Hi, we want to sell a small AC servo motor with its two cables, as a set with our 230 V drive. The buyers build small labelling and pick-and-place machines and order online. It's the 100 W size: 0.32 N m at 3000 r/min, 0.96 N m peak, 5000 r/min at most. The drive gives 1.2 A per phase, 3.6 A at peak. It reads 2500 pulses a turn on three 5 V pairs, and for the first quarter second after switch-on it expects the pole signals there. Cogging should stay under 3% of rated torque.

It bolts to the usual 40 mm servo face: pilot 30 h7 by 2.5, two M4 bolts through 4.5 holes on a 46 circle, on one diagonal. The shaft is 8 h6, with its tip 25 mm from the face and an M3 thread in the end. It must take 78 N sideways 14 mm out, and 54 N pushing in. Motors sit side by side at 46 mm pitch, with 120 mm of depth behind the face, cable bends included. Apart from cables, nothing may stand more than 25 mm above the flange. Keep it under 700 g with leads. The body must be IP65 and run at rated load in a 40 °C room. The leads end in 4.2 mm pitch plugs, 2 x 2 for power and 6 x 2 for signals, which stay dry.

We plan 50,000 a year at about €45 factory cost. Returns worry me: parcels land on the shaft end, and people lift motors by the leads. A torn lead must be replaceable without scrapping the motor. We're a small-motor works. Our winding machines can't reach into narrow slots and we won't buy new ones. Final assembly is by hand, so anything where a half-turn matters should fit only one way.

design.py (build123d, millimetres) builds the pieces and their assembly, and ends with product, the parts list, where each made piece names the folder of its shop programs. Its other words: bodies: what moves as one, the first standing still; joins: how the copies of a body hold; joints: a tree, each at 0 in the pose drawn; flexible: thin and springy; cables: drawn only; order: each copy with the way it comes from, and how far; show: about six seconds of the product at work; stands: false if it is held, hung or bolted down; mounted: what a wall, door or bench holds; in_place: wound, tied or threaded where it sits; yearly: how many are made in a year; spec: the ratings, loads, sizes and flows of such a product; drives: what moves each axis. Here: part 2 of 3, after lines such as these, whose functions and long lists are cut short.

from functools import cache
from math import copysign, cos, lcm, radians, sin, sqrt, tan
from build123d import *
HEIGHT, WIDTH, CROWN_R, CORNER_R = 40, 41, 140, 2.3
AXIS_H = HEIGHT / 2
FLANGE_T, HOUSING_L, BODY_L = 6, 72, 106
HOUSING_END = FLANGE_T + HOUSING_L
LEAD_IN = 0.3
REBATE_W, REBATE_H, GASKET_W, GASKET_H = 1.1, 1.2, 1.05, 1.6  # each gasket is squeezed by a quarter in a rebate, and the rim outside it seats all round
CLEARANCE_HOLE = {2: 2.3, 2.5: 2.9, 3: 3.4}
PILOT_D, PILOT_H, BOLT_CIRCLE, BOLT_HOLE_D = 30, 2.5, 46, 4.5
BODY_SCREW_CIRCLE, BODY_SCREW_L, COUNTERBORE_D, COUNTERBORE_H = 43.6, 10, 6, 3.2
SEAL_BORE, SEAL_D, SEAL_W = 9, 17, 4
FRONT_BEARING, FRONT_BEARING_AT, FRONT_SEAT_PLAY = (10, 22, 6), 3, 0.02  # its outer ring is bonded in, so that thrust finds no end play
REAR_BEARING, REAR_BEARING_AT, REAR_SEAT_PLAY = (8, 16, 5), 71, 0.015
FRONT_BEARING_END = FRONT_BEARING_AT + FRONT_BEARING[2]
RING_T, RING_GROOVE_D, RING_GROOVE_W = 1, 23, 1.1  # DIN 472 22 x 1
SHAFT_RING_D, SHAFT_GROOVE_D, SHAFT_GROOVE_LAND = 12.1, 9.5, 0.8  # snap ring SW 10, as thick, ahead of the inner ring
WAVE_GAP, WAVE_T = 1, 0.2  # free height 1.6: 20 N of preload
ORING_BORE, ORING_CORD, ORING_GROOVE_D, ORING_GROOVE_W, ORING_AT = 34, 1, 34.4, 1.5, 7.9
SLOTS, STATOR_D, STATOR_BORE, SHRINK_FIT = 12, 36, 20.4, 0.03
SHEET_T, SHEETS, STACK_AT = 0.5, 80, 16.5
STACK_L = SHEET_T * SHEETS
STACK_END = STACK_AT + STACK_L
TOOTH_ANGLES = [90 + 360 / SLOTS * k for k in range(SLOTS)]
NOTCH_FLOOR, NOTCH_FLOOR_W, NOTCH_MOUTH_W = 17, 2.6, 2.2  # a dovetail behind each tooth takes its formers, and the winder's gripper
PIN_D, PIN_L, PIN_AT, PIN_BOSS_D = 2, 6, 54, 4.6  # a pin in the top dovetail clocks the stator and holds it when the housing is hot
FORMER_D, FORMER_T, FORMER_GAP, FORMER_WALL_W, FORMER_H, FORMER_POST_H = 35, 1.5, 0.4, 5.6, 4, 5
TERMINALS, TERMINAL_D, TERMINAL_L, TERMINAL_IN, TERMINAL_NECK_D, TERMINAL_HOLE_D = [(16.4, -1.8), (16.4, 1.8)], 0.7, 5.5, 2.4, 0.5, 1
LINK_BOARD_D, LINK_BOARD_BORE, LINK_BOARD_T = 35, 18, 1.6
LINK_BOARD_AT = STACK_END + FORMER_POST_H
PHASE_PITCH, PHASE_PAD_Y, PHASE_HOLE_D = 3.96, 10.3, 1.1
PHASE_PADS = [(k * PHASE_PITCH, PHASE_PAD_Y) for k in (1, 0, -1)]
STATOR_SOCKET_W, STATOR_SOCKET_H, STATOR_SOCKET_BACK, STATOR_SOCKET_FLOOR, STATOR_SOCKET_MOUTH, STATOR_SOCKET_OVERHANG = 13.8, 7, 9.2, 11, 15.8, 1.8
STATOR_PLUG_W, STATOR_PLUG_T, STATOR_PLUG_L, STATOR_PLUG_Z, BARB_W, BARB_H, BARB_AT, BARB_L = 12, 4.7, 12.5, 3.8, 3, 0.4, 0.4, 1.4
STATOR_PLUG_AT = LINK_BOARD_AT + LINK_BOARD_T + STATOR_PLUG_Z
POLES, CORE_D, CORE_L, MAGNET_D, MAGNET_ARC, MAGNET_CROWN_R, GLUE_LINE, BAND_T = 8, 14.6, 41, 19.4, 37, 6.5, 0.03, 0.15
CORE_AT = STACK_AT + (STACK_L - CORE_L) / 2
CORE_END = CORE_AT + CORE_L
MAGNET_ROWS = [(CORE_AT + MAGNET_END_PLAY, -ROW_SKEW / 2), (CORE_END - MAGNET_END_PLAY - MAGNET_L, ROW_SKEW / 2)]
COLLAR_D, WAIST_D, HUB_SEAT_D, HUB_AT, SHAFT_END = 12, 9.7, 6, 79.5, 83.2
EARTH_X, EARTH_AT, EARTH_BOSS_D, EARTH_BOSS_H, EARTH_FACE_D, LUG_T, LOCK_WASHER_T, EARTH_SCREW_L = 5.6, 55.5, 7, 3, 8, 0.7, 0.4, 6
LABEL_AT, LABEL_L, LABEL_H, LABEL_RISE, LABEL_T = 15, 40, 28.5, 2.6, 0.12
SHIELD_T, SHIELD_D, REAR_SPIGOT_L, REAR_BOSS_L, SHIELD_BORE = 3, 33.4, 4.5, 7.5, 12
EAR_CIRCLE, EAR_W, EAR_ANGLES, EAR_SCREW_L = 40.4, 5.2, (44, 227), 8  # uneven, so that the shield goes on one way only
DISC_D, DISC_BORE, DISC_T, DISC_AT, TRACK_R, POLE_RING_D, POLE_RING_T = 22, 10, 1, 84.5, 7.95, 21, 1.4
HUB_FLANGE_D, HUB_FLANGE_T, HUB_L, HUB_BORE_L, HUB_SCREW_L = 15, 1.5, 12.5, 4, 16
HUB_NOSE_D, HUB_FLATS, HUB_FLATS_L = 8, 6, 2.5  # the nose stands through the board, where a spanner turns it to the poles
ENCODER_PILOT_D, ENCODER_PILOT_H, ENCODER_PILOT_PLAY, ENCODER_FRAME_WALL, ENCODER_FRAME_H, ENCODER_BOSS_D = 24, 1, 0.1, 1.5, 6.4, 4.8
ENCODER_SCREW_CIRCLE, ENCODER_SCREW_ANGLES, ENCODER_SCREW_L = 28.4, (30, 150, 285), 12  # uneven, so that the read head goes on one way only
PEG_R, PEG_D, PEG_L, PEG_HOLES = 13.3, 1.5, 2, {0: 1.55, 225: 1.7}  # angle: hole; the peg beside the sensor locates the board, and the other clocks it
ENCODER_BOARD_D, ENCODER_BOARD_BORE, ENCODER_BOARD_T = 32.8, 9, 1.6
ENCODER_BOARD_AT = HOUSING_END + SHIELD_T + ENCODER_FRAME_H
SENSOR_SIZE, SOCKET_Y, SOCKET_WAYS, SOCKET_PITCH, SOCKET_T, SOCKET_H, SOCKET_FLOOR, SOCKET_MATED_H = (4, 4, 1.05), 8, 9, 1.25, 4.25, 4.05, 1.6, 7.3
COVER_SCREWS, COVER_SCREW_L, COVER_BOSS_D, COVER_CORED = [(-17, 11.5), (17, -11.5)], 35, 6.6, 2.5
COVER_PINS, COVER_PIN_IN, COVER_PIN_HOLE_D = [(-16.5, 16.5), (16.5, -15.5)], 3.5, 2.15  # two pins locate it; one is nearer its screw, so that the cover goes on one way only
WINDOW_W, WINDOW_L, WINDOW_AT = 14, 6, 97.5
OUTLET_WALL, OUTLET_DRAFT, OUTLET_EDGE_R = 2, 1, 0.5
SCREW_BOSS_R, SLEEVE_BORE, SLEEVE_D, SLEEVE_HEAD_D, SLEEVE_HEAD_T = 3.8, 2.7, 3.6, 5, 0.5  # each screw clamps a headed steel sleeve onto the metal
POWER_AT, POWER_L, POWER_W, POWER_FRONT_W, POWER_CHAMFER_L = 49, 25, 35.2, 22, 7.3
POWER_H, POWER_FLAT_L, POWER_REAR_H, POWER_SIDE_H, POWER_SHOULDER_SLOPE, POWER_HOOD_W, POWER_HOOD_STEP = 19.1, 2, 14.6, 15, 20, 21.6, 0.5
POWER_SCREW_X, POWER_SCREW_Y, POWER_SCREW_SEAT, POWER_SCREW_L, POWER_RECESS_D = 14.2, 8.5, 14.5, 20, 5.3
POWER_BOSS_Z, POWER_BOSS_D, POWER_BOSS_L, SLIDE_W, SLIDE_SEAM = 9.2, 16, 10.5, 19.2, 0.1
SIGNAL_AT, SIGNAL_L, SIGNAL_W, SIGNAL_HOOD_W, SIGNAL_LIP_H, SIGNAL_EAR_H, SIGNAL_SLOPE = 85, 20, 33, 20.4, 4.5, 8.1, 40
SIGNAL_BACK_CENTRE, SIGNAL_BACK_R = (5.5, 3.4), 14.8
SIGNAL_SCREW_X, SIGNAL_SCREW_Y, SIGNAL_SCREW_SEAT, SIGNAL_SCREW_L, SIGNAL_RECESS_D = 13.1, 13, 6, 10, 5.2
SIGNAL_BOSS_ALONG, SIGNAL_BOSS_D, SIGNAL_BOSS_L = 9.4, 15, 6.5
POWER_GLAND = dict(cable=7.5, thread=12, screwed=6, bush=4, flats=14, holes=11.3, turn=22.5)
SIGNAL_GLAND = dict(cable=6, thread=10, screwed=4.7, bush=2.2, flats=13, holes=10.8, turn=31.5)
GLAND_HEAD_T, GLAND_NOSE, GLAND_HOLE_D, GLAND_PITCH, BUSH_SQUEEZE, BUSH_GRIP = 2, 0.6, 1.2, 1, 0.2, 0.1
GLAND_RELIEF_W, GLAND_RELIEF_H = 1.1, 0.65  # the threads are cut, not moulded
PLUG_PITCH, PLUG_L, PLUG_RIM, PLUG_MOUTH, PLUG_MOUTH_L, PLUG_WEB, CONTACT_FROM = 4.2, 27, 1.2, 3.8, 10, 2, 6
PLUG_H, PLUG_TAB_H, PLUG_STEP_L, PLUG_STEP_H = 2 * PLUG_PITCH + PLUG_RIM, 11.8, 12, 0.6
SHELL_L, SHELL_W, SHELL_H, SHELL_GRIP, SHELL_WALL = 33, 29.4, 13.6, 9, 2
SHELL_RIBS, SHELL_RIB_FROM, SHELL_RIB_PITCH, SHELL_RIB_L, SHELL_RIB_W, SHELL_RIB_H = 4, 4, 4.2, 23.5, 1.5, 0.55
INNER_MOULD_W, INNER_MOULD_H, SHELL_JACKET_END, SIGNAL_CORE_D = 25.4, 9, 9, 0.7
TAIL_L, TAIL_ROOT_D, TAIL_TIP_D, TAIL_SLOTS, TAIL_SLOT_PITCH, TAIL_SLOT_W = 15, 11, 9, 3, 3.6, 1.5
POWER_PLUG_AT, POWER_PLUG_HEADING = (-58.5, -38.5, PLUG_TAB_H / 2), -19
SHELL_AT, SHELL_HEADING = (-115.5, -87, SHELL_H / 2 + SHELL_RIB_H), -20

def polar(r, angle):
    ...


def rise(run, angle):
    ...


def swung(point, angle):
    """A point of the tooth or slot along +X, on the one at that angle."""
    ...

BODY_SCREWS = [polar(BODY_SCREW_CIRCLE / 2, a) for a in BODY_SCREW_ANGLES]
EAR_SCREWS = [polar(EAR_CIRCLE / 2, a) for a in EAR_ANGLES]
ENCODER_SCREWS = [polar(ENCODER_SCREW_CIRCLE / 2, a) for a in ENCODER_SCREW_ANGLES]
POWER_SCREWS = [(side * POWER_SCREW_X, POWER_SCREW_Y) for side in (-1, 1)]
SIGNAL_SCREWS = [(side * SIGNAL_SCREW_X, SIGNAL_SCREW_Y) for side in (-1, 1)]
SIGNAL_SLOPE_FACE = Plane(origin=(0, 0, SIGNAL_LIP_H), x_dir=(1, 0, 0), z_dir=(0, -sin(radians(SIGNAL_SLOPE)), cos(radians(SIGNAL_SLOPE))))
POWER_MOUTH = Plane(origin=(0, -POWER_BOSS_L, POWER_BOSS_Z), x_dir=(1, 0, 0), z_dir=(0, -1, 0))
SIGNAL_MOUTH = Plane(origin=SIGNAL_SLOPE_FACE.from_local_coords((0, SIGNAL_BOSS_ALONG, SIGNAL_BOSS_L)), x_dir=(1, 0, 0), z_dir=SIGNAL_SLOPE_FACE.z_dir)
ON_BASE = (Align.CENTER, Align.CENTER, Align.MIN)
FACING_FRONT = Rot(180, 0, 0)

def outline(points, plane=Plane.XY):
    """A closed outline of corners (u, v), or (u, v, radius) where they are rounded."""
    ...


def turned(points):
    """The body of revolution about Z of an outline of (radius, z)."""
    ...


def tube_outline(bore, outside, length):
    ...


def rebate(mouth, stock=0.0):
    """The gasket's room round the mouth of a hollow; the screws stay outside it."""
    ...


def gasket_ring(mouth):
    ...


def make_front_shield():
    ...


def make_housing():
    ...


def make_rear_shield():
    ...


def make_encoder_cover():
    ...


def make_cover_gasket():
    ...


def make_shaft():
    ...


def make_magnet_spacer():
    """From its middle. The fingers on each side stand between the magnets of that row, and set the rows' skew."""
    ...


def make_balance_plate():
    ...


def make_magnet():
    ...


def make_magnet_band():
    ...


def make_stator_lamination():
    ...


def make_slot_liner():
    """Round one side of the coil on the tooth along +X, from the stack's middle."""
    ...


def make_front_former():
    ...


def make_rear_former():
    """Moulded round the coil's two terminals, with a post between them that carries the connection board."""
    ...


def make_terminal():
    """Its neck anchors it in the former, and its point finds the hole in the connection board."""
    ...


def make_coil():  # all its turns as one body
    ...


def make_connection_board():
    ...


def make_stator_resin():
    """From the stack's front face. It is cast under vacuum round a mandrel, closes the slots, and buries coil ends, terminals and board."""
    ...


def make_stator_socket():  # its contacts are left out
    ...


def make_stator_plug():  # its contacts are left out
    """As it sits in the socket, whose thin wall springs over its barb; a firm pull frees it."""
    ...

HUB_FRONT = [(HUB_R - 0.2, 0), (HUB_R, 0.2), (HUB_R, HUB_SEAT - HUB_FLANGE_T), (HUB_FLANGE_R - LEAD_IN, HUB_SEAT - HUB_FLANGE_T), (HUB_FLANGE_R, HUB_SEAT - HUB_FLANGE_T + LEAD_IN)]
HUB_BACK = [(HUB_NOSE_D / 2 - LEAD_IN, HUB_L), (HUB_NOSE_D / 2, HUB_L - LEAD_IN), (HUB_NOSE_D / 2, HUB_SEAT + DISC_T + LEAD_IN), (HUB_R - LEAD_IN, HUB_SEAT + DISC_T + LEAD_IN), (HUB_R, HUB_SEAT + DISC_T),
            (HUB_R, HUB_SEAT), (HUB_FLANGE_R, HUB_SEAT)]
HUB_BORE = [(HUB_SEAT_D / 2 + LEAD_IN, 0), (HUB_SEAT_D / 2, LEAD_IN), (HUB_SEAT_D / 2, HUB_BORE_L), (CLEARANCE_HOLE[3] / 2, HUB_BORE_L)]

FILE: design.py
def make_encoder_hub():
    with BuildPart() as hub:
        add(turned([*HUB_FRONT, *HUB_BACK[::-1], (CLEARANCE_HOLE[3] / 2, HUB_L), *HUB_BORE[::-1]]))
        with Locations((0, 0, HUB_L - HUB_FLATS_L)), GridLocations(1, HUB_FLATS + HUB_NOSE_D, 1, 2):
            Box(HUB_NOSE_D, HUB_NOSE_D, HUB_FLATS_L, align=ON_BASE, mode=Mode.SUBTRACT)
    return hub.part


def make_pole_ring():
    with BuildPart() as ring:
        add(turned(tube_outline(HUB_FLANGE_D, POLE_RING_D, POLE_RING_T)))
    return ring.part


def make_code_disc():
    with BuildPart() as disc:
        add(turned(tube_outline(DISC_BORE, DISC_D, DISC_T)))
    return disc.part


def make_encoder_frame():
    bore, pegs = (ENCODER_PILOT_D + ENCODER_PILOT_PLAY) / 2, [polar(PEG_R, a) for a in PEG_HOLES]
    with BuildPart() as frame:
        with BuildSketch():
            Circle(bore + ENCODER_FRAME_WALL)
            with Locations(*ENCODER_SCREWS):
                Circle(ENCODER_BOSS_D / 2)
            with Locations(*pegs):
                Circle(PEG_D / 2 + 0.4)
        extrude(amount=ENCODER_FRAME_H, taper=1)
        add(turned([(0, 0), (bore, 0), (bore - 0.08, ENCODER_FRAME_H), (0, ENCODER_FRAME_H)]), mode=Mode.SUBTRACT)
        with Locations(*ENCODER_SCREWS):
            Cone(CLEARANCE_HOLE[2] / 2 + 0.06, CLEARANCE_HOLE[2] / 2, ENCODER_FRAME_H, align=ON_BASE, mode=Mode.SUBTRACT)
        with Locations(*[(x, y, ENCODER_FRAME_H) for x, y in pegs]):
            add(turned([(0, 0), (PEG_D / 2, 0), (PEG_D / 2, PEG_L - LEAD_IN), (PEG_D / 2 - LEAD_IN, PEG_L), (0, PEG_L)]))
    return frame.part


def make_encoder_board():
    with BuildPart() as board:
        with BuildSketch():
            Circle(ENCODER_BOARD_D / 2)
            Circle(ENCODER_BOARD_BORE / 2, mode=Mode.SUBTRACT)
            with Locations(*ENCODER_SCREWS):
                Circle(2.2 / 2, mode=Mode.SUBTRACT)
            for angle, d in PEG_HOLES.items():
                with Locations(polar(PEG_R, angle)):
                    Circle(d / 2, mode=Mode.SUBTRACT)
        extrude(amount=ENCODER_BOARD_T)
    return board.part


def make_sensor():
    with BuildPart() as sensor:
        Box(*SENSOR_SIZE, align=(Align.CENTER, Align.CENTER, Align.MAX))
    return sensor.part


def wire_plug_outline():
    """JST GH: the two ribs key the plug."""
    width = (SOCKET_WAYS + 1) * SOCKET_PITCH
    with BuildSketch() as sketch:
        Rectangle(width, 2.4)
        with Locations((-width / 2 + 0.3, 1.3), (width / 2 - 0.3, 1.3)):
            Rectangle(0.6, 0.6)
    return sketch.sketch


def make_board_socket():
    with BuildPart() as socket:
        Box((SOCKET_WAYS + 1) * SOCKET_PITCH + 2, SOCKET_T, SOCKET_H, align=ON_BASE)
        extrude(wire_plug_outline().moved(Pos(0, 0, SOCKET_FLOOR)), amount=SOCKET_H, mode=Mode.SUBTRACT)
    return socket.part


def make_board_plug():
    with BuildPart() as plug:
        extrude(wire_plug_outline().moved(Pos(0, 0, SOCKET_FLOOR)), amount=SOCKET_MATED_H - SOCKET_FLOOR)
        with Locations((0, 0, SOCKET_MATED_H - 1)):
            Box((SOCKET_WAYS + 1) * SOCKET_PITCH, SOCKET_T, 1, align=ON_BASE)
        with GridLocations(SOCKET_PITCH, 1, SOCKET_WAYS, 1):
            Box(0.9, 1.2, SOCKET_MATED_H, align=ON_BASE, mode=Mode.SUBTRACT)
    return plug.part


# ---------------------------------------------------------------- outlets and glands


def bush_seat_d(gland):
    return gland["thread"] - GLAND_PITCH


def gland_floor(gland):
    return gland["screwed"] + GLAND_NOSE + gland["bush"]


def gland_thread_depth(gland):
    return gland["screwed"] + 1.3 * GLAND_PITCH


def gland_bore(gland, depth):
    """The bush's seat and the cable's hole, from the mouth at z = 0 downward."""
    seat, hole, floor = bush_seat_d(gland) / 2, gland["cable"] / 2 + 0.2, gland_floor(gland)
    return turned([(0, 0), (seat + 0.04, 0), (seat - 0.04, -floor), (hole + 0.03, -floor), (hole, -depth), (0, -depth)])


def gland_boss(d, length):
    return turned([(0, 0), (d / 2 - 0.15, 0, OUTLET_EDGE_R), (d / 2, -length - 0.6), (0, -length - 0.6)])


def gland_moulding(gland):
    """From the mouth of its boss, where the head seats once the nose has squeezed the bush."""
    thread, nose, bore = gland["thread"] / 2, bush_seat_d(gland) / 2 - 0.15, gland["cable"] / 2 + 0.1
    top, tip = GLAND_HEAD_T, -gland["screwed"] - GLAND_NOSE
    with BuildPart() as screw:
        with BuildSketch():
            RegularPolygon(gland["flats"] / 2, 8, major_radius=False, rotation=22.5)
        extrude(amount=GLAND_HEAD_T, taper=1)
        add(turned([(0, 0), (thread, 0), (thread, 0.4 - gland["screwed"]), (nose, -gland["screwed"] - 0.2), (nose, tip), (0, tip)]))
        add(turned([(0, top), (bore, top), (bore + 0.08, tip), (0, tip)]), mode=Mode.SUBTRACT)
        with Locations((0, 0, top)), PolarLocations(gland["holes"] / 2, 8, 22.5):
            Hole(GLAND_HOLE_D / 2, 1.1)
    return screw.part


def gland_screw(gland):
    with BuildPart() as screw:
        add(gland_moulding(gland))
        with Locations((0, 0, -GLAND_RELIEF_W)):  # the thread is cut, not moulded, and runs out here
            add(turned(tube_outline(gland["thread"] - 2 * GLAND_RELIEF_H, gland["thread"] + 0.2, GLAND_RELIEF_W)), mode=Mode.SUBTRACT)
    return screw.part


def make_power_gland():
    with BuildPart() as gland:
        add(gland_screw(POWER_GLAND))
    return gland.part


def make_signal_gland():
    with BuildPart() as gland:
        add(gland_screw(SIGNAL_GLAND))
    return gland.part


def bush_length(gland):
    return round(gland["bush"] / (1 - BUSH_SQUEEZE), 1)


def make_power_bush():
    with BuildPart() as bush:
        add(turned(tube_outline(POWER_GLAND["cable"] - BUSH_GRIP, bush_seat_d(POWER_GLAND) - 0.2, bush_length(POWER_GLAND))))
    return bush.part


def make_signal_bush():
    with BuildPart() as bush:
        add(turned(tube_outline(SIGNAL_GLAND["cable"] - BUSH_GRIP, bush_seat_d(SIGNAL_GLAND) - 0.2, bush_length(SIGNAL_GLAND))))
    return bush.part


def sleeve_hole(seat):
    r, length = SLEEVE_D / 2 + 0.05, seat - SLEEVE_HEAD_T
    return turned([(0, 0), (r + rise(length, 0.5), 0), (r, length), (0, length)])


def power_plan(inset):
    slant = rise(inset, 24)
    half = [(POWER_FRONT_W / 2 - slant, inset), (POWER_W / 2 - inset, POWER_CHAMFER_L + slant * 0.85), (POWER_W / 2 - inset, POWER_L - inset)]
    with BuildSketch() as plan:
        add(outline([*half, *((-x, y) for x, y in half[::-1])]))
        fillet(plan.vertices(), 1)
    return plan.sketch


def power_arch(drop):
    """The outlet's side view: flat at the front, and arched down to the rear."""
    top, rear = POWER_H - drop, POWER_REAR_H - drop
    with BuildSketch(Plane.YZ) as side:
        with BuildLine():
            Polyline((POWER_L + 1, rear), (POWER_L + 1, -1), (-1, -1), (-1, top), (POWER_FLAT_L, top))
            TangentArc((POWER_FLAT_L, top), (POWER_L + 1, rear), tangent=(1, 0))
        make_face()
    return side.sketch


def above(body, z):
    return [edge for edge in body.edges() if edge.bounding_box().min.Z > z]


def power_body(inset):
    """A six-sided box with sloping shoulders, and an arched hood between them. Its outside has blended edges."""
    ridge, reach = POWER_HOOD_W / 2 - inset / 2, POWER_W / 2 + 1
    with BuildPart() as hood:
        with BuildSketch():
            with Locations((0, POWER_L / 2)):
                RectangleRounded(2 * ridge, POWER_L - 2 * inset, 1)
        extrude(amount=POWER_H + 1, taper=OUTLET_DRAFT)
        extrude(power_arch(inset), amount=reach, both=True, mode=Mode.INTERSECT)
        if not inset:
            fillet(above(hood, POWER_H / 2), OUTLET_EDGE_R)
    with BuildPart() as body:
        extrude(power_plan(inset), amount=POWER_H, dir=(0, 0, 1), taper=OUTLET_DRAFT)
        half = [(reach, -1), (reach, POWER_SIDE_H - inset), (ridge - 3, POWER_SIDE_H - inset + rise(reach - ridge + 3, POWER_SHOULDER_SLOPE))]
        extrude(outline([*half, *((-x, z) for x, z in half[::-1])], Plane.XZ), amount=POWER_L + 1, both=True, mode=Mode.INTERSECT)
        extrude(power_arch(inset + POWER_HOOD_STEP), amount=reach, both=True, mode=Mode.INTERSECT)
        if not inset:
            fillet(above(body, POWER_H / 2), OUTLET_EDGE_R)
        add(hood.part)
    return body.part


def power_bosses():
    with BuildSketch() as bosses:
        with Locations(*[(x + copysign(SCREW_BOSS_R, x), y - SCREW_BOSS_R) for x, y in POWER_SCREWS]):
            RectangleRounded(4 * SCREW_BOSS_R, 4 * SCREW_BOSS_R, SCREW_BOSS_R)
    return bosses.sketch


def outlet_mouth(plan, bosses):
    with BuildSketch() as mouth:
        add(plan(OUTLET_WALL))
        add(bosses(), mode=Mode.SUBTRACT)
    return mouth.sketch


def power_room():
    with BuildPart() as room:
        add(power_body(OUTLET_WALL))
        extrude(power_bosses(), amount=POWER_H, taper=-0.8, mode=Mode.SUBTRACT)
        add(rebate(outlet_mouth(power_plan, power_bosses)))
    return room.part


@cache
def power_outlet_moulding():
    with BuildPart() as outlet:
        add(power_body(0))
        seam = [(-SLIDE_SEAM, 0), (1, 0), (1, POWER_BOSS_Z), (rise(POWER_BOSS_Z, OUTLET_DRAFT) - SLIDE_SEAM, POWER_BOSS_Z)]
        extrude(outline(seam, Plane.YZ), amount=SLIDE_W / 2, both=True)  # the step that the mould's slide leaves under the boss
        with Locations(POWER_MOUTH):
            add(gland_boss(POWER_BOSS_D, POWER_BOSS_L))
        add(power_room(), mode=Mode.SUBTRACT)
        with Locations(POWER_MOUTH):
            add(gland_bore(POWER_GLAND, POWER_BOSS_L + OUTLET_WALL + 1), mode=Mode.SUBTRACT)
        for x, y in POWER_SCREWS:
            with BuildSketch(Plane(origin=(x, y, POWER_SCREW_SEAT - SLEEVE_HEAD_T))):
                with Locations(polar(3, -22 if x > 0 else 202)):
                    SlotCenterToCenter(6, POWER_RECESS_D, rotation=-22 if x > 0 else 202)
            extrude(amount=6, taper=-1, mode=Mode.SUBTRACT)
        with Locations(*POWER_SCREWS):
            add(sleeve_hole(POWER_SCREW_SEAT), mode=Mode.SUBTRACT)
    return outlet.part


def make_power_outlet():
    with BuildPart() as outlet:
        add(power_outlet_moulding())
        with Locations(POWER_MOUTH):
            Hole(POWER_GLAND["thread"] / 2, gland_thread_depth(POWER_GLAND))
    return outlet.part


def signal_plan(inset, width=SIGNAL_W):
    with BuildSketch() as plan:
        with Locations((0, SIGNAL_L / 2)):
            RectangleRounded(width - 2 * inset, SIGNAL_L - 2 * inset, 0.8)
    return plan.sketch


def signal_body(inset):
    """A hood with a sloping front and a round back, between two low ears. Its outside has blended edges."""
    reach = 20
    with BuildPart() as hood:
        extrude(signal_plan(inset, SIGNAL_HOOD_W), amount=reach, taper=OUTLET_DRAFT)
        with BuildSketch(Plane.YZ):
            with Locations(SIGNAL_BACK_CENTRE):
                Circle(SIGNAL_BACK_R - inset)
        extrude(amount=reach, both=True, mode=Mode.INTERSECT)
        split(bisect_by=SIGNAL_SLOPE_FACE.offset(-inset), keep=Keep.BOTTOM)
        if not inset:
            fillet(above(hood, 1), OUTLET_EDGE_R)
    with BuildPart() as body:
        extrude(signal_plan(inset), amount=SIGNAL_EAR_H - inset, taper=OUTLET_DRAFT)
        split(bisect_by=SIGNAL_SLOPE_FACE.offset(-inset), keep=Keep.BOTTOM)
        if not inset:
            fillet(above(body, 1), OUTLET_EDGE_R)
        add(hood.part)
    return body.part


def signal_bosses():
    with BuildSketch() as bosses:
        with Locations(*[(x + copysign(SCREW_BOSS_R, x), y + SCREW_BOSS_R) for x, y in SIGNAL_SCREWS]):
            RectangleRounded(4 * SCREW_BOSS_R, 4 * SCREW_BOSS_R, SCREW_BOSS_R)
    return bosses.sketch


def signal_room():
    with BuildPart() as room:
        add(signal_body(OUTLET_WALL))
        extrude(signal_bosses(), amount=SIGNAL_EAR_H, taper=-1, mode=Mode.SUBTRACT)
        add(rebate(outlet_mouth(signal_plan, signal_bosses)))
    return room.part


def signal_core_pins():
    """Two upright pins, from above and from below, hollow the slanted boss within what the drill takes away."""
    r, floor = bush_seat_d(SIGNAL_GLAND) / 2 - 0.2, gland_floor(SIGNAL_GLAND)
    pins = []
    for y, z, size, taper, depth in ((3.05, 6.9, (6.4, 4.5), -1, floor - 0.3), (8.1, 5.9, (4.9, 3.6), 1, floor + 8)):
        with BuildPart() as pin:
            with BuildSketch(Plane.XY.offset(z)):
                with Locations((0, y)):
                    SlotOverall(*size)
            extrude(amount=14, taper=taper)
            add(SIGNAL_MOUTH * turned([(0, 8), (r, 8), (r, -depth), (0, -depth)]), mode=Mode.INTERSECT)
        pins.append(pin.part)
    return pins


@cache
def signal_outlet_moulding():
    with BuildPart() as moulding:
        add(signal_body(0))
        with Locations(SIGNAL_MOUTH):
            add(gland_boss(SIGNAL_BOSS_D, SIGNAL_BOSS_L))
        add(signal_room(), mode=Mode.SUBTRACT)
        add(signal_core_pins(), mode=Mode.SUBTRACT)
        with Locations(*SIGNAL_SCREWS):
            add(sleeve_hole(SIGNAL_SCREW_SEAT), mode=Mode.SUBTRACT)
            with Locations((0, 0, SIGNAL_SCREW_SEAT - SLEEVE_HEAD_T)):
                Cone(SIGNAL_RECESS_D / 2, SIGNAL_RECESS_D / 2 + 0.04, SIGNAL_EAR_H - SIGNAL_SCREW_SEAT + SLEEVE_HEAD_T, align=ON_BASE, mode=Mode.SUBTRACT)
    return moulding.part


def make_signal_outlet():
    with BuildPart() as outlet:
        add(signal_outlet_moulding())
        with Locations(SIGNAL_MOUTH):
            add(gland_bore(SIGNAL_GLAND, SIGNAL_BOSS_L + OUTLET_WALL + 0.2), mode=Mode.SUBTRACT)
            Hole(SIGNAL_GLAND["thread"] / 2, gland_thread_depth(SIGNAL_GLAND))
    return outlet.part


def make_power_gasket():
    with BuildPart() as gasket:
        extrude(gasket_ring(outlet_mouth(power_plan, power_bosses)), amount=GASKET_H, dir=(0, 0, 1))
    return gasket.part


def make_signal_gasket():
    with BuildPart() as gasket:
        extrude(gasket_ring(outlet_mouth(signal_plan, signal_bosses)), amount=GASKET_H, dir=(0, 0, 1))
    return gasket.part


# ---------------------------------------------------------------- plugs


def cavities(columns):
    """(y, z) of each cavity, the upper row first."""
    return [((k - (columns - 1) / 2) * PLUG_PITCH, row * PLUG_PITCH / 2) for row in (1, -1) for k in range(columns)]


def plug_width(columns):
    return columns * PLUG_PITCH + PLUG_RIM


def plug_block(columns, tab_w, tab_h):
    """The outside of a housing: a catch on top, a step below, and a tab at each rear edge."""
    width, top = plug_width(columns), PLUG_H / 2
    with BuildPart() as block:
        with BuildSketch(Plane.YZ) as section:
            Rectangle(width, PLUG_H)
            chamfer(section.vertices().group_by(Axis.Y)[0].sort_by(Axis.X)[0], 1)
        extrude(amount=PLUG_L)
        with Locations((0, 0, -top - PLUG_STEP_H)):
            Box(PLUG_STEP_L, width, top, align=(Align.MIN, Align.CENTER, Align.MIN))
        with Locations(Plane.YZ), GridLocations(tab_w - 3.4, 1, 2, 1):
            Box(3.4, tab_h, 1, align=ON_BASE)
        extrude(outline([(PLUG_L - 4, top), (PLUG_L - 0.6, top), (PLUG_L - 3, top + 1.5), (PLUG_L - 4, top + 1.5)], Plane.XZ), amount=1.7, both=True)
    return block.part


def plug_cavities(columns, keyed):
    """keyed: the cavities whose lower corners are cut off, so that the mate fits one way only."""
    a = PLUG_MOUTH / 2
    with BuildPart() as rooms:
        for k, (y, z) in enumerate(cavities(columns)):
            corners = [(-a, a), (-a, 0.9 - a), (0.9 - a, -a), (a - 0.9, -a), (a, 0.9 - a), (a, a)] if k in keyed else [(-a, a), (-a, -a), (a, -a), (a, a)]
            extrude(outline([(y + u, z + v) for u, v in corners], Plane.YZ.offset(PLUG_L)), amount=PLUG_MOUTH_L, dir=(-1, 0, 0))
        for size, depth in ((3.3, PLUG_L - PLUG_MOUTH_L - PLUG_WEB), (1.1, PLUG_L)):
            with BuildSketch(Plane.YZ):
                with Locations(*cavities(columns)):
                    Rectangle(size, size)
            extrude(amount=depth)
    return rooms.part


def make_power_plug():
    with BuildPart() as plug:
        add(plug_block(2, plug_width(2) + 1.6, PLUG_TAB_H))
        add(plug_cavities(2, keyed=(1, 2)), mode=Mode.SUBTRACT)
    return plug.part


def signal_plug_block():
    """Its tabs anchor it in the backshell."""
    return plug_block(6, plug_width(6) + 0.8, PLUG_H + 2 * PLUG_STEP_H)


def make_signal_plug():
    with BuildPart() as plug:
        add(signal_plug_block())
        add(plug_cavities(6, keyed=(1, 2, 5, 6, 9, 10)), mode=Mode.SUBTRACT)
        notch = [(PLUG_PITCH - 0.8, -PLUG_H / 2), (PLUG_PITCH + 0.8, -PLUG_H / 2), (PLUG_PITCH, 0.8 - PLUG_H / 2)]
        extrude(outline(notch, Plane.YZ.offset(PLUG_L)), amount=PLUG_MOUTH_L, dir=(-1, 0, 0), mode=Mode.SUBTRACT)
    return plug.part


def make_contact():  # a rolled pin and its crimp as two square blocks
    with BuildPart() as contact:
        for size, start, end in ((2.2, CONTACT_FROM, PLUG_L - PLUG_MOUTH_L - PLUG_WEB), (1.1, CONTACT_FROM, PLUG_L - 2.5)):
            with BuildSketch(Plane.YZ.offset(start)):
                Rectangle(size, size)
            extrude(amount=end - start)
        chamfer(contact.faces().sort_by(Axis.X)[-1].edges(), 0.3)
    return contact.part


# Cores of the green lead in the order of the board's socket: signal, colour, cavity of the twelve-way plug, place in the jacket
SIGNALS = [("+5V", "red", 1, (-1.1, 1.1)), ("GND", "black", 2, (-1.1, 0)), ("A+", "blue", 3, (0, 1.1)), ("A-", "violet", 9, (-1.1, -1.1)), ("B+", "green", 4, (0, 0)), ("B-", "yellow", 10, (0, -1.1)),
           ("R+", "white", 5, (1.1, 1.1)), ("R-", "brown", 11, (1.1, -1.1)), ("SCREEN", "grey", 12, (1.1, 0))]
PLUG_IN_SHELL = SHELL_L - SHELL_GRIP


def inner_mould_block():
    with BuildPart() as block:
        with BuildSketch(Plane.YZ.offset(SHELL_WALL)):
            RectangleRounded(INNER_MOULD_W, INNER_MOULD_H, 1)
        extrude(amount=PLUG_IN_SHELL - SHELL_WALL)
    return block.part


def make_inner_mould():
    """Cast round the jacket's end and the cores that fan out to the plug, which it holds and shields from the backshell's melt."""
    with BuildPart() as mould:
        add(inner_mould_block())
        with Locations(Plane.YZ):
            Cylinder(SIGNAL_GLAND["cable"] / 2, SHELL_JACKET_END, align=ON_BASE, mode=Mode.SUBTRACT)
        for _, _, way, place in SIGNALS:
            for x, centre in ((SHELL_JACKET_END, place), (PLUG_IN_SHELL, cavities(6)[way - 1])):
                with BuildSketch(Plane.YZ.offset(x)):
                    with Locations(centre):
                        Circle(SIGNAL_CORE_D / 2 + 0.1)
            loft(mode=Mode.SUBTRACT)
    return mould.part


def backshell_insert(lead):
    """What the backshell is moulded over: plug, inner mould, and the jacket for that length beyond the tail."""
    with BuildPart() as insert:
        add(inner_mould_block())
        with Locations((PLUG_IN_SHELL, 0, 0)):
            add(signal_plug_block())
        with Locations(Plane.YZ.offset(-TAIL_L - lead)):
            Cylinder(SIGNAL_GLAND["cable"] / 2, lead + TAIL_L + SHELL_WALL, align=ON_BASE)
    return insert.part


def make_backshell():
    """From its rear wall; the strain relief runs back along -X, and fuses with the jacket. Four pins hold the insert in the mould, and leave their holes."""
    rib_r = SHELL_RIB_W / 2
    with BuildPart() as shell:
        with BuildSketch():
            RectangleRounded(SHELL_L, SHELL_W, 1, align=(Align.MIN, Align.CENTER))
        extrude(amount=SHELL_H / 2, taper=1, both=True)
        fillet([*shell.faces().sort_by(Axis.Z)[0].edges(), *shell.faces().sort_by(Axis.Z)[-1].edges()], 0.7)
        with Locations(Plane.YZ.offset(-TAIL_L)):
            Cone(TAIL_TIP_D / 2, TAIL_ROOT_D / 2, TAIL_L + 0.5, align=ON_BASE)
        rib = outline([(0, -SHELL_RIB_L / 2), (rib_r, -SHELL_RIB_L / 2, rib_r - 0.1), (rib_r, SHELL_RIB_L / 2, rib_r - 0.1), (0, SHELL_RIB_L / 2)])
        for side in (1, -1):
            with BuildSketch(Plane(origin=(0, 0, side * 1.2), x_dir=(1, 0, 0), z_dir=(0, 0, side))):
                with Locations(*[(-TAIL_L + 2.4 + k * TAIL_SLOT_PITCH, 0) for k in range(TAIL_SLOTS)]):
                    Rectangle(TAIL_SLOT_W, 14)
            extrude(amount=5, taper=-2, mode=Mode.SUBTRACT)
            for k in range(SHELL_RIBS):
                revolve(rib.moved(Pos(SHELL_RIB_FROM + k * SHELL_RIB_PITCH, 0, side * (SHELL_H / 2 + SHELL_RIB_H - rib_r))),
                        Axis((SHELL_RIB_FROM + k * SHELL_RIB_PITCH, 0, side * (SHELL_H / 2 + SHELL_RIB_H - rib_r)), (0, 1, 0)))
            face = Plane(origin=(0, 0, side * SHELL_H / 2), x_dir=(1, 0, 0), z_dir=(0, 0, side))
            with Locations(face), Locations(*[(SHELL_RIB_FROM + 1.5 * SHELL_RIB_PITCH, y) for y in (-8.4, 8.4)]):
                Hole(0.65, (SHELL_H - INNER_MOULD_H) / 2)
            with BuildSketch(face):
                with Locations((25.3, 0)):
                    RectangleRounded(7.5, SHELL_RIB_L, 1)
            extrude(amount=-0.35, mode=Mode.SUBTRACT)
        add(backshell_insert(1), mode=Mode.SUBTRACT)
    return shell.part


# ---------------------------------------------------------------- standard parts


def make_socket_screw(d, length):
    head, key = {2.5: (4.5, 2), 3: (5.5, 2.5)}[d]
    with BuildPart() as screw:
        add(turned([(0, -length), (0.38 * d, -length), (d / 2, 0.12 * d - length), (d / 2, 0), (head / 2, 0), (head / 2, 0.9 * d), (0.45 * head, d), (0, d)]))
        with BuildSketch(Plane.XY.offset(d)):
            RegularPolygon(key / 2, 6, major_radius=False)
        extrude(amount=-0.55 * d, mode=Mode.SUBTRACT)
    return screw.part


def make_pan_screw(d, length):
    head, high = {2: (4, 1.6), 3: (5.6, 2.4)}[d]
    with BuildPart() as screw:
        add(turned([(0, -length), (0.38 * d, -length), (d / 2, 0.12 * d - length), (d / 2, 0), (head / 2, 0), (head / 2, 0.45 * high), (0.43 * head, 0.78 * high), (0.29 * head, high), (0, high)]))
        with BuildSketch(Plane.XY.offset(high)):
            Rectangle(head / 2, d / 5)
            Rectangle(d / 5, head / 2)
        extrude(amount=-0.6 * high, mode=Mode.SUBTRACT)
    return screw.part


def make_inner_ring(bore, outside, width):
    with BuildPart() as ring:
        add(turned(tube_outline(bore, bore + 0.32 * (outside - bore), width)))
        with Locations((0, 0, width / 2)):
            Torus((bore + outside) / 4, 0.15 * (outside - bore) + 0.02, mode=Mode.SUBTRACT)
    return ring.part


def make_outer_ring(bore, outside, width):  # balls, cage and seals as one with the ring
    with BuildPart() as ring:
        add(turned(tube_outline(bore + 0.36 * (outside - bore), outside, width)))
        chamfer(ring.edges().filter_by(GeomType.CIRCLE).group_by(SortBy.RADIUS)[-1], 0.3)
        with Locations((0, 0, width / 2)):
            Torus((bore + outside) / 4, 0.15 * (outside - bore))
    return ring.part


def make_retaining_ring():
    with BuildPart() as ring:
        with BuildSketch():
            Circle(RING_GROOVE_D / 2)
            with Locations((0, 0.5)):
                Circle(9.4, mode=Mode.SUBTRACT)
            with Locations(*[polar(9, a) for a in (62, 118)]):
                Circle(1.9)
                Circle(0.9, mode=Mode.SUBTRACT)
            add(outline([(0, 0), polar(14, 74), polar(14, 106)]), mode=Mode.SUBTRACT)
        extrude(amount=RING_T)
    return ring.part


def make_shaft_ring():
    with BuildPart() as ring:
        with BuildSketch():
            Circle(SHAFT_RING_D / 2)
            Circle(SHAFT_GROOVE_D / 2, mode=Mode.SUBTRACT)
            Rectangle(1.2, SHAFT_RING_D, align=(Align.CENTER, Align.MIN), mode=Mode.SUBTRACT)
        extrude(amount=RING_T)
    return ring.part


def make_wave_washer():
    """Three waves, at the fitted height: 0.6 under the free one."""
    outer, inner, steps = REAR_BEARING[1] / 2 - 0.15, SHIELD_BORE / 2 + 0.4, 72
    heights = [(WAVE_GAP - WAVE_T) / 2 * (1 - cos(radians(3 * 360 * k / steps))) for k in range(steps)]
    rims = [Wire([Edge.make_spline([Vector(*polar(r, 360 * k / steps), z) for k, z in enumerate(heights)], periodic=True, parameters=list(range(steps + 1)))]) for r in (inner, outer)]
    with BuildPart() as washer:
        extrude(Face.make_surface_from_curves(*(rim.edge() for rim in rims)), amount=WAVE_T, dir=(0, 0, 1))
    return washer.part


def make_shaft_seal():
    """Its open side, with the sprung lip, faces out."""
    r0, r1 = SEAL_BORE / 2, SEAL_D / 2 + 0.1
    with BuildPart() as seal:
        add(turned([(r1 - 0.2, 0), (r1, 0.3), (r1, SEAL_W), (r0 + 1, SEAL_W), (r0 + 0.5, 2), (r0 - 0.1, 1.1), (r0 + 0.3, 0.4), (r0 + 1.5, 0.4), (r0 + 1.7, 0.9), (r0 + 1.3, 1.9), (r0 + 1.6, SEAL_W - 1),
                    (r1 - 1.2, SEAL_W - 1), (r1 - 1.2, 0)]))
    return seal.part


def make_oring():
    with BuildPart() as ring:
        Torus((ORING_BORE + ORING_CORD) / 2, ORING_CORD / 2)
    return ring.part


def make_sleeve(length):
    r, bore, neck = SLEEVE_D / 2, SLEEVE_BORE / 2, length - SLEEVE_HEAD_T
    with BuildPart() as sleeve:
        add(turned([(bore, 0), (r, 0), (r, neck), (SLEEVE_HEAD_D / 2, neck), (SLEEVE_HEAD_D / 2, length), (bore, length)]))
    return sleeve.part


def make_spring_pin():
    with BuildPart() as pin:
        r, bore = PIN_D / 2 + 0.02, PIN_D / 2 - 0.4
        add(turned([(bore, 0), (r - 0.1, 0), (r, 0.35), (r, PIN_L - 0.35), (r - 0.1, PIN_L), (bore, PIN_L)]))
        Box(0.2, PIN_D, PIN_L, align=(Align.CENTER, Align.MIN, Align.MIN), mode=Mode.SUBTRACT)
    return pin.part


def make_lock_washer():
    """Its teeth are pressed flat."""
    with BuildPart() as washer:
        with BuildSketch():
            Circle(3)
            Circle(1.6, mode=Mode.SUBTRACT)
            with PolarLocations(3, 9):
                Rectangle(1.4, 0.3, mode=Mode.SUBTRACT)
        extrude(amount=LOCK_WASHER_T)
    return washer.part


def make_earth_lug():
    """Its barrel points along +X."""
    with BuildPart() as lug:
        with BuildSketch():
            Circle(2.8)
            Rectangle(5, 2.4, align=(Align.MIN, Align.CENTER))
            Circle(1.6, mode=Mode.SUBTRACT)
        extrude(amount=LUG_T)
        with Locations(Plane(origin=(3.6, 0, 1.3), z_dir=(1, 0, 0))):
            Cylinder(1.25, 3.4, align=ON_BASE)
    return lug.part


def make_label():
    """On the crown of the right side."""
    with BuildPart() as label:
        with BuildSketch():
            with Locations((CROWN_R - WIDTH / 2, 0)):
                Circle(CROWN_R + LABEL_T)
                Circle(CROWN_R, mode=Mode.SUBTRACT)
        extrude(amount=LABEL_L)
        with BuildSketch(Plane.YZ):
            with Locations((LABEL_RISE, LABEL_L / 2)):
                RectangleRounded(LABEL_H, LABEL_L, 1.2)
        extrude(amount=-WIDTH, mode=Mode.INTERSECT)
    return label.part


# ---------------------------------------------------------------- places


def at(station, x=0.0, y=0.0):
    return Plane(origin=(0, station, AXIS_H), x_dir=(-1, 0, 0), z_dir=(0, 1, 0)).location * Pos(x, y)


POWER_SEAT, SIGNAL_SEAT = Pos(0, POWER_AT, HEIGHT), Pos(0, SIGNAL_AT, HEIGHT)

POWER_GLAND_PLACE, SIGNAL_GLAND_PLACE = POWER_SEAT * POWER_MOUTH.location, SIGNAL_SEAT * SIGNAL_MOUTH.location
EARTH_PLACE = Pos(-EARTH_X, EARTH_AT, HEIGHT + EARTH_BOSS_H)
LUG_PLACE = EARTH_PLACE * Pos(0, 0, LOCK_WASHER_T) * Rot(0, 0, 60)
STATOR_SOCKET_PLACE = at(LINK_BOARD_AT + LINK_BOARD_T)
SOCKET_PLACE = at(ENCODER_BOARD_AT + ENCODER_BOARD_T, 0, SOCKET_Y) * Rot(0, 0, 180)
POWER_PLUG_PLACE = Location(POWER_PLUG_AT, (0, 0, POWER_PLUG_HEADING))
SHELL_PLACE = Location(SHELL_AT, (0, 0, SHELL_HEADING))
SIGNAL_PLUG_PLACE = SHELL_PLACE * Pos(PLUG_IN_SHELL, 0, 0)


def bush_place(gland):
    return Pos(0, 0, -gland["screwed"] - GLAND_NOSE - (gland["bush"] + bush_length(gland)) / 2)


if __name__ == "__main__":
    stator_sheet, liner, coil, terminal, magnet = make_stator_lamination(), make_slot_liner(), make_coil(), make_terminal(), make_magnet()
    front_former, rear_former, balance_plate, contact = make_front_former(), make_rear_former(), make_balance_plate(), make_contact()
    spring_pin, lock_washer, power_sleeve, signal_sleeve = make_spring_pin(), make_lock_washer(), make_sleeve(POWER_SCREW_SEAT), make_sleeve(SIGNAL_SCREW_SEAT)
    body_screw, cover_screw = make_socket_screw(3, BODY_SCREW_L), make_socket_screw(3, COVER_SCREW_L)
    shield_screw, power_screw = make_socket_screw(2.5, EAR_SCREW_L), make_socket_screw(2.5, POWER_SCREW_L)
    signal_screw, board_screw = make_socket_screw(2.5, SIGNAL_SCREW_L), make_pan_screw(2, ENCODER_SCREW_L)
    assembly = Compound(children=[
        at(FLANGE_T) * make_housing(),  # Housing-1
        at(0) * make_front_shield(),  # Front shield-1
        at(HOUSING_END) * make_rear_shield(),  # Rear shield-1
        at(HOUSING_END) * make_encoder_cover(),  # Encoder cover-1
        *[at(HOUSING_END - COVER_PIN_IN, *p) * spring_pin for p in COVER_PINS],  # Cover pin
        at(HOUSING_END) * make_cover_gasket(),  # Cover gasket-1
        at(LABEL_AT) * make_label(),  # Rating label-1
        *[at(COUNTERBORE_H, *p) * FACING_FRONT * body_screw for p in BODY_SCREWS],  # Body screw
        *[at(HOUSING_END + SHIELD_T, *p) * shield_screw for p in EAR_SCREWS],  # Shield screw
        *[at(BODY_L, *p) * cover_screw for p in COVER_SCREWS],  # Cover screw
        at(ORING_AT) * make_oring(),  # O-ring-1
        at(-PILOT_H) * make_shaft_seal(),  # Shaft seal-1
        at(FRONT_BEARING_AT) * make_outer_ring(*FRONT_BEARING),  # Front bearing outer ring-1
        at(FRONT_BEARING_AT) * make_inner_ring(*FRONT_BEARING),  # Front bearing inner ring-1
        at(FRONT_BEARING_END) * make_retaining_ring(),  # Retaining ring-1
        at(REAR_BEARING_AT) * make_outer_ring(*REAR_BEARING),  # Rear bearing outer ring-1
        at(REAR_BEARING_AT) * make_inner_ring(*REAR_BEARING),  # Rear bearing inner ring-1
        at(REAR_BEARING_AT + REAR_BEARING[2]) * make_wave_washer(),  # Wave washer-1
        at(0) * make_shaft(),  # Shaft-1
        at(FRONT_BEARING_AT - RING_T) * make_shaft_ring(),  # Shaft ring-1
        *[place * balance_plate for place in (at(CORE_AT) * FACING_FRONT, at(CORE_END))],  # Balance plate
        at(CORE_AT + CORE_L / 2) * make_magnet_spacer(),  # Magnet spacer-1
        *[at(z) * Rot(0, 0, skew + 360 / POLES * k) * magnet for z, skew in MAGNET_ROWS for k in range(POLES)],  # Magnet
        at(CORE_AT) * make_magnet_band(),  # Magnet band-1
        *[at(STACK_AT + k * SHEET_T) * stator_sheet for k in range(SHEETS)],  # Stator lamination
        *[at(STACK_AT + STACK_L / 2) * Rot(0, 0, a) * Rot(flip, 0, 0) * liner for flip in (0, 180) for a in TOOTH_ANGLES],  # Slot liner
        *[at(STACK_AT) * Rot(0, 0, a) * FACING_FRONT * front_former for a in TOOTH_ANGLES],  # Front coil former
        *[at(STACK_END) * Rot(0, 0, a) * rear_former for a in TOOTH_ANGLES],  # Rear coil former
        *[at(STACK_END + FORMER_H - TERMINAL_IN, *swung(p, a)) * terminal for p in TERMINALS for a in TOOTH_ANGLES],  # Terminal
        *[at(STACK_AT) * Rot(0, 0, a) * coil for a in TOOTH_ANGLES],  # Coil
        at(LINK_BOARD_AT) * make_connection_board(),  # Connection board-1
        STATOR_SOCKET_PLACE * make_stator_socket(),  # Stator socket-1
        STATOR_SOCKET_PLACE * make_stator_plug(),  # Stator plug-1
        at(STACK_AT) * make_stator_resin(),  # Stator resin-1
        Pos(0, PIN_AT, AXIS_H + NOTCH_FLOOR) * spring_pin,  # Stator pin-1
        at(HUB_AT) * make_encoder_hub(),  # Encoder hub-1
        at(DISC_AT) * make_code_disc(),  # Code disc-1
        at(DISC_AT - POLE_RING_T) * make_pole_ring(),  # Pole ring-1
        at(HUB_AT + HUB_L) * make_socket_screw(3, HUB_SCREW_L),  # Hub screw-1
        at(HOUSING_END + SHIELD_T) * make_encoder_frame(),  # Encoder frame-1
        at(ENCODER_BOARD_AT) * make_encoder_board(),  # Encoder board-1
        at(ENCODER_BOARD_AT, TRACK_R, 0) * make_sensor(),  # Optical sensor-1
        SOCKET_PLACE * make_board_socket(),  # Board socket-1
        SOCKET_PLACE * make_board_plug(),  # Board plug-1
        *[at(ENCODER_BOARD_AT + ENCODER_BOARD_T, *p) * board_screw for p in ENCODER_SCREWS],  # Board screw
        LUG_PLACE * make_earth_lug(),  # Earth lug-1
        *[EARTH_PLACE * Pos(0, 0, z) * lock_washer for z in (0, LOCK_WASHER_T + LUG_T)],  # Lock washer
        EARTH_PLACE * Pos(0, 0, LUG_T + 2 * LOCK_WASHER_T) * make_pan_screw(3, EARTH_SCREW_L),  # Earth screw-1
        POWER_SEAT * make_power_gasket(),  # Power gasket-1
        POWER_SEAT * make_power_outlet(),  # Power outlet-1
        *[POWER_SEAT * Pos(*p) * power_sleeve for p in POWER_SCREWS],  # Power outlet sleeve
        *[POWER_SEAT * Pos(*p, POWER_SCREW_SEAT) * power_screw for p in POWER_SCREWS],  # Power outlet screw
        POWER_GLAND_PLACE * bush_place(POWER_GLAND) * make_power_bush(),  # Power bush-1
        POWER_GLAND_PLACE * Rot(0, 0, POWER_GLAND["turn"]) * make_power_gland(),  # Power gland-1
        SIGNAL_SEAT * make_signal_gasket(),  # Signal gasket-1
        SIGNAL_SEAT * make_signal_outlet(),  # Signal outlet-1
        *[SIGNAL_SEAT * Pos(*p) * signal_sleeve for p in SIGNAL_SCREWS],  # Signal outlet sleeve
        *[SIGNAL_SEAT * Pos(*p, SIGNAL_SCREW_SEAT) * signal_screw for p in SIGNAL_SCREWS],  # Signal outlet screw
        SIGNAL_GLAND_PLACE * bush_place(SIGNAL_GLAND) * make_signal_bush(),  # Signal bush-1
        SIGNAL_GLAND_PLACE * Rot(0, 0, SIGNAL_GLAND["turn"]) * make_signal_gland(),  # Signal gland-1
        POWER_PLUG_PLACE * make_power_plug(),  # Power plug-1
        *[POWER_PLUG_PLACE * Pos(0, *p) * contact for p in cavities(2)],  # Power contact
        SIGNAL_PLUG_PLACE * make_signal_plug(),  # Signal plug-1
        *[SIGNAL_PLUG_PLACE * Pos(0, *cavities(6)[way - 1]) * contact for _, _, way, _ in SIGNALS],  # Signal contact
        SHELL_PLACE * make_inner_mould(),  # Inner mould-1
        SHELL_PLACE * make_backshell(),  # Backshell-1
    ])


# ---------------------------------------------------------------- leads


def through(place, *points):
    """Points with their directions, given in the coordinates of a place."""
    turn = Location((0, 0, 0), place.orientation)
    return [["frame", [round(v, 2) for v in (place * Pos(*p)).position], [round(v, 3) for v in (turn * Pos(*Vector(*way).normalized())).position]] for p, way in points]


def lead(start, points, end):
    """A jacket that leaves its gland, runs smoothly through the points and enters its plug."""
    places = [Vector(*p) for p in (start[-1][1], *points, end[0][1])]
    ways = [(b - a).normalized() + (c - b).normalized() for a, b, c in zip(places, places[1:], places[2:])]
    return [*start, *through(Location(), *zip(points, map(tuple, ways))), *end]


def core(d, colour, *parts):
    return {"d": d, "finish": f"{colour} plastic", "through": [p for part in parts for p in part]}


POWER_CORE_D = 1.4
POWER_JACKET_END, SIGNAL_JACKET_END = -POWER_BOSS_L - OUTLET_WALL - 0.3, -SIGNAL_BOSS_L - OUTLET_WALL - 0.1
OUT, UP, AHEAD, FORWARD = (0, 0, 1), (0, 0, 1), (1, 0, 0), (0, -1, 0)
ORANGE_RUN = [(-19, 9, 46), (-46, 4.5, 39), (-69.5, 11, 31), (-100.5, 18, 20), (-117.5, 6, 15), (-118.5, -15.5, 10), (-107, -31, 10), (-79, -37.5, 6)]
GREEN_RUN = [(-4, 60.5, 65), (-11.5, 47, 63), (-31, 29.5, 57), (-52, 21, 50), (-99, 9, 36), (-152, -2, 22), (-177, -12, 15), (-189.5, -33, 8.5), (-180, -56, 7), (-159, -70.5, 7)]


ORANGE_LEAD = lead(through(POWER_GLAND_PLACE, ((0, 0, POWER_JACKET_END), OUT), ((0, 0, GLAND_HEAD_T), OUT)), ORANGE_RUN, through(POWER_PLUG_PLACE, ((-0.3, 0, 0), AHEAD)))
GREEN_LEAD = lead(through(SIGNAL_GLAND_PLACE, ((0, 0, SIGNAL_JACKET_END), OUT), ((0, 0, GLAND_HEAD_T), OUT)), GREEN_RUN,
                  through(SHELL_PLACE, ((-TAIL_L, 0, 0), AHEAD), ((SHELL_JACKET_END, 0, 0), AHEAD)))


def within(jacket, across, up):
    """The run of a core that lies so far off the jacket's middle."""
    run = []
    for body, point, way in jacket:
        side = Vector(0, 0, 1).cross(Vector(*way)).normalized()
        run.append([body, [round(v, 2) for v in Vector(*point) + side * across + Vector(*way).cross(side) * up], way])
    return run


def power_cores():
    """U, V and W from the stator's plug, and the earth from its lug, to their contacts."""
    starts = [[*through(STATOR_SOCKET_PLACE, *(((x, STATOR_SOCKET_FLOOR + y, STATOR_PLUG_Z), (0, 1, 0)) for y in (2, STATOR_PLUG_L))), *through(Pos(0, STATOR_PLUG_AT, HEIGHT), ((-0.65 * x, -6, high), FORWARD))]
              for (x, _), high in zip(PHASE_PADS, (10.4, 10.6, 9))]
    starts.append([*through(LUG_PLACE, ((7, 0, 1.3), AHEAD)), *through(Pos(0, EARTH_AT, HEIGHT), ((1.6, 8.2, 5), AHEAD), ((5.8, 4, 6.2), FORWARD))])
    for colour, start, (y, z) in zip(("black", "grey", "brown", "#9acd32"), starts, (cavities(2)[k] for k in (0, 1, 3, 2))):
        yield core(POWER_CORE_D, colour, start, within(ORANGE_LEAD, y * 0.62, z * 0.62), through(POWER_PLUG_PLACE, ((CONTACT_FROM, y, z), AHEAD)))


def signal_cores():
    """From the board's socket to their contacts, with a loop under the cover that lets it be drawn back to reach the plug."""
    bend, loop = 2.3, 16
    for k, (_, colour, way, (u, v)) in enumerate(SIGNALS):
        x, (y, z) = (k - (SOCKET_WAYS - 1) / 2) * SOCKET_PITCH, cavities(6)[way - 1]
        fan = (PLUG_IN_SHELL - SHELL_JACKET_END, y - u, z - v)
        yield core(SIGNAL_CORE_D, colour, through(SOCKET_PLACE, ((x, 0, SOCKET_FLOOR), OUT), ((x, 0, SOCKET_MATED_H), OUT)),
                   through(SOCKET_PLACE * Pos(x, 0, SOCKET_MATED_H), ((0, bend, bend), (0, 1, 0)), ((0, loop, bend), (0, 1, 0)), ((0, loop + bend, 2 * bend), OUT), ((0, loop, 3 * bend), FORWARD), ((0, 0, 3 * bend), FORWARD)),
                   through(Pos(0, WINDOW_AT, HEIGHT), ((x * 0.7, 0.6 + v * 0.5, -1), UP)),
                   within(GREEN_LEAD, u, v), through(SHELL_PLACE, (Vector(SHELL_JACKET_END, u, v) + Vector(*fan) * 0.1, fan)), through(SIGNAL_PLUG_PLACE, ((0, y, z), fan), ((CONTACT_FROM, y, z), AHEAD)))


def copies(name, count):
    return [f"{name}-{k + 1}" for k in range(count)]


def made(folder, material, finish, **more):
    return {"folder": folder, "material": material, "finish": finish, **more}


def gland_thread(gland, mouth, male):
    ends = [(mouth * Pos(0, 0, z)).position for z in ((-GLAND_RELIEF_W, -gland["screwed"]) if male else (0, -gland_thread_depth(gland)))]
    return [{"male": male, "d": gland["thread"], "pitch": GLAND_PITCH, "from": list(ends[0]), "to": list(ends[1])}]


def put(names, way, travel):
    return {"put": [names] if isinstance(names, str) else names, "from": list(way), "travel": travel}


STATOR_SHEETS, MAGNETS, COILS = copies("Stator lamination", SHEETS), copies("Magnet", POLES * len(MAGNET_ROWS)), copies("Coil", SLOTS)
FRONT_FORMERS, REAR_FORMERS, LINERS, TERMINAL_PINS = copies("Front coil former", SLOTS), copies("Rear coil former", SLOTS), copies("Slot liner", 2 * SLOTS), copies("Terminal", 2 * SLOTS)
MAGNET_WAYS = [(-x, 0, z) for _, skew in MAGNET_ROWS for x, z in (polar(1, skew + 360 / POLES * k) for k in range(POLES))]
FRONT, REAR, TOP, SIGNAL_WAY = (0, -1, 0), (0, 1, 0), (0, 0, 1), tuple(SIGNAL_MOUTH.z_dir)
PAINT, GREY, BLACK = "#55575a paint", "#4e5053 plastic", "black plastic"
POWER_PLUG = f"plug housing of the Mini-Fit pattern, 2 x 2, {PLUG_L} long, with pin contacts, 600 V 9 A"
SIGNAL_PLUG = f"plug housing of the Mini-Fit pattern, 6 x 2, {PLUG_L} long, with pin contacts"
BOARD_CONNECTOR = "JST GH connector, 9 ways, keyed, 105 C"
STATOR_CONNECTOR = f"3 ways at {PHASE_PITCH}, keyed, 300 V 7 A, 150 C"
SPRING_PIN = {"bought": f"slotted spring pin ISO 8752 {PIN_D} x {PIN_L}", "material": "spring steel", "finish": "blackened steel"}

product = {
    "name": "AC servo motor, 40 mm frame, 100 W",
    "yearly": 50000,
    "pieces": {
        "Housing": made("housing", "aluminium A380", PAINT),
        "Front shield": made("front_shield", "aluminium A380", "aluminium"),  # bare all over
        "Rear shield": made("rear_shield", "aluminium A380", "aluminium"),
        "Encoder cover": made("encoder_cover", "aluminium A380", PAINT),
        "Cover gasket": made("cover_gasket", "rubber NBR", "black rubber"),
        "Shaft": made("shaft", "steel C45", "steel"),
        "Balance plate": made("balance_plate", "brass C360", "brass"),
        "Magnet spacer": made("magnet_spacer", "PBT-GF30", BLACK),
        "Stator lamination": made("stator_lamination", "electrical steel M400-50A", "steel"),
        "Front coil former": made("front_former", "PBT-GF30 V0", "#e6dcc0 plastic"),
        "Rear coil former": made("rear_former", "PBT-GF30 V0", "#e6dcc0 plastic"),
        "Connection board": made("connection_board", "FR4", "green plastic"),
        "Encoder hub": made("encoder_hub", "stainless steel 420", "steel"),  # it grows with heat nearly as the glass disc does, which is glued round it
        "Encoder frame": made("encoder_frame", "PBT-GF30", BLACK),
        "Encoder board": made("encoder_board", "FR4", "green plastic"),
        "Power outlet": made("power_outlet", "PA6-GF30 V0", GREY, threads=gland_thread(POWER_GLAND, POWER_MOUTH.location, False)),
        "Signal outlet": made("signal_outlet", "PA6-GF30 V0", GREY, threads=gland_thread(SIGNAL_GLAND, SIGNAL_MOUTH.location, False)),
        "Power gland": made("power_gland", "PA6-GF30", "#333336 plastic", threads=gland_thread(POWER_GLAND, Location(), True)),
        "Signal gland": made("signal_gland", "PA6-GF30", "#333336 plastic", threads=gland_thread(SIGNAL_GLAND, Location(), True)),
        "Power bush": made("power_bush", "rubber NBR", "black rubber"),
        "Signal bush": made("signal_bush", "rubber NBR", "black rubber"),
        "Power gasket": made("power_gasket", "rubber NBR", "black rubber"),
        "Signal gasket": made("signal_gasket", "rubber NBR", "black rubber"),
        "Backshell": made("backshell", "PVC", "#262626 plastic"),
        "Front bearing outer ring": {"bought": "BEARING 6900"},  # both bearings are sealed, and of clearance C3
        "Front bearing inner ring": {"bought": "BEARING 6900"},
        "Rear bearing outer ring": {"bought": "BEARING 688"},
        "Rear bearing inner ring": {"bought": "BEARING 688"},
        "Retaining ring": {"bought": "retaining ring DIN 472 22 x 1", "material": "spring steel", "finish": "blackened steel", "flexible": True},
        "Shaft ring": {"bought": "snap ring for shafts SW 10 x 1", "material": "spring steel", "finish": "blackened steel", "flexible": True},
        "Wave washer": {"bought": "wave spring washer for a 16 mm bearing, 0.2 thick, free height 1.6", "material": "spring steel", "finish": "blackened steel", "flexible": True},
        "Shaft seal": {"bought": "radial shaft seal 9 x 17 x 4 NBR", "material": "rubber NBR", "finish": "black rubber", "grams": 1.5},  # with a steel insert and a garter spring
        "O-ring": {"bought": f"ORING {ORING_BORE}x{ORING_CORD}", "material": "rubber NBR"},
        "Magnet": {"bought": "sintered NdFeB arc magnet N45SH, nickel plated", "material": "steel", "finish": "nickel", "grams": 1.9},
        "Magnet band": {"bought": "glass banding tape with epoxy, 0.15", "material": "glass", "finish": "#d8cf9a plastic", "grams": 0.7},
        "Coil": {"bought": "enamelled copper winding wire 0.315, grade 2, class H, 54 turns", "material": "copper", "finish": "copper", "grams": 3.7},
        "Terminal": {"bought": f"tinned terminal pin {TERMINAL_D} x {TERMINAL_L}", "material": "phosphor bronze", "finish": "tin"},
        "Stator resin": {"bought": "filled epoxy potting resin, class F", "material": "resin", "finish": BLACK},
        "Stator socket": {"bought": f"side-entry board socket, {STATOR_CONNECTOR}", "material": "PA6", "finish": "#efe8d5 plastic", "grams": 0.7},
        "Stator plug": {"bought": f"crimp plug, {STATOR_CONNECTOR}", "material": "PA6", "finish": "white plastic", "grams": 0.8},
        "Slot liner": {"bought": "slot insulation paper, aramid and polyester laminate 0.13, creased", "material": "PET", "finish": "#f0ead0 plastic"},  # PET stands for the laminate
        "Code disc": {"bought": "reflective glass code disc 22 x 10 x 1, 625 lines and index", "material": "glass", "finish": "chrome", "grams": 0.8},
        "Pole ring": {"bought": f"bonded NdFeB ring magnet {POLE_RING_D} x {HUB_FLANGE_D} x {POLE_RING_T}, 8 poles on its face, 150 C", "material": "steel", "finish": "blackened steel", "grams": 1.4},
        "Optical sensor": {"bought": "reflective encoder sensor AEDR-9830, 5 V, 115 C", "material": "PC", "finish": BLACK, "grams": 0.1},  # PC stands for its epoxy package
        "Board socket": {"bought": BOARD_CONNECTOR, "material": "PA6", "finish": "#efe8d5 plastic", "grams": 0.2},
        "Board plug": {"bought": BOARD_CONNECTOR, "material": "PA6", "finish": "white plastic", "grams": 0.2},
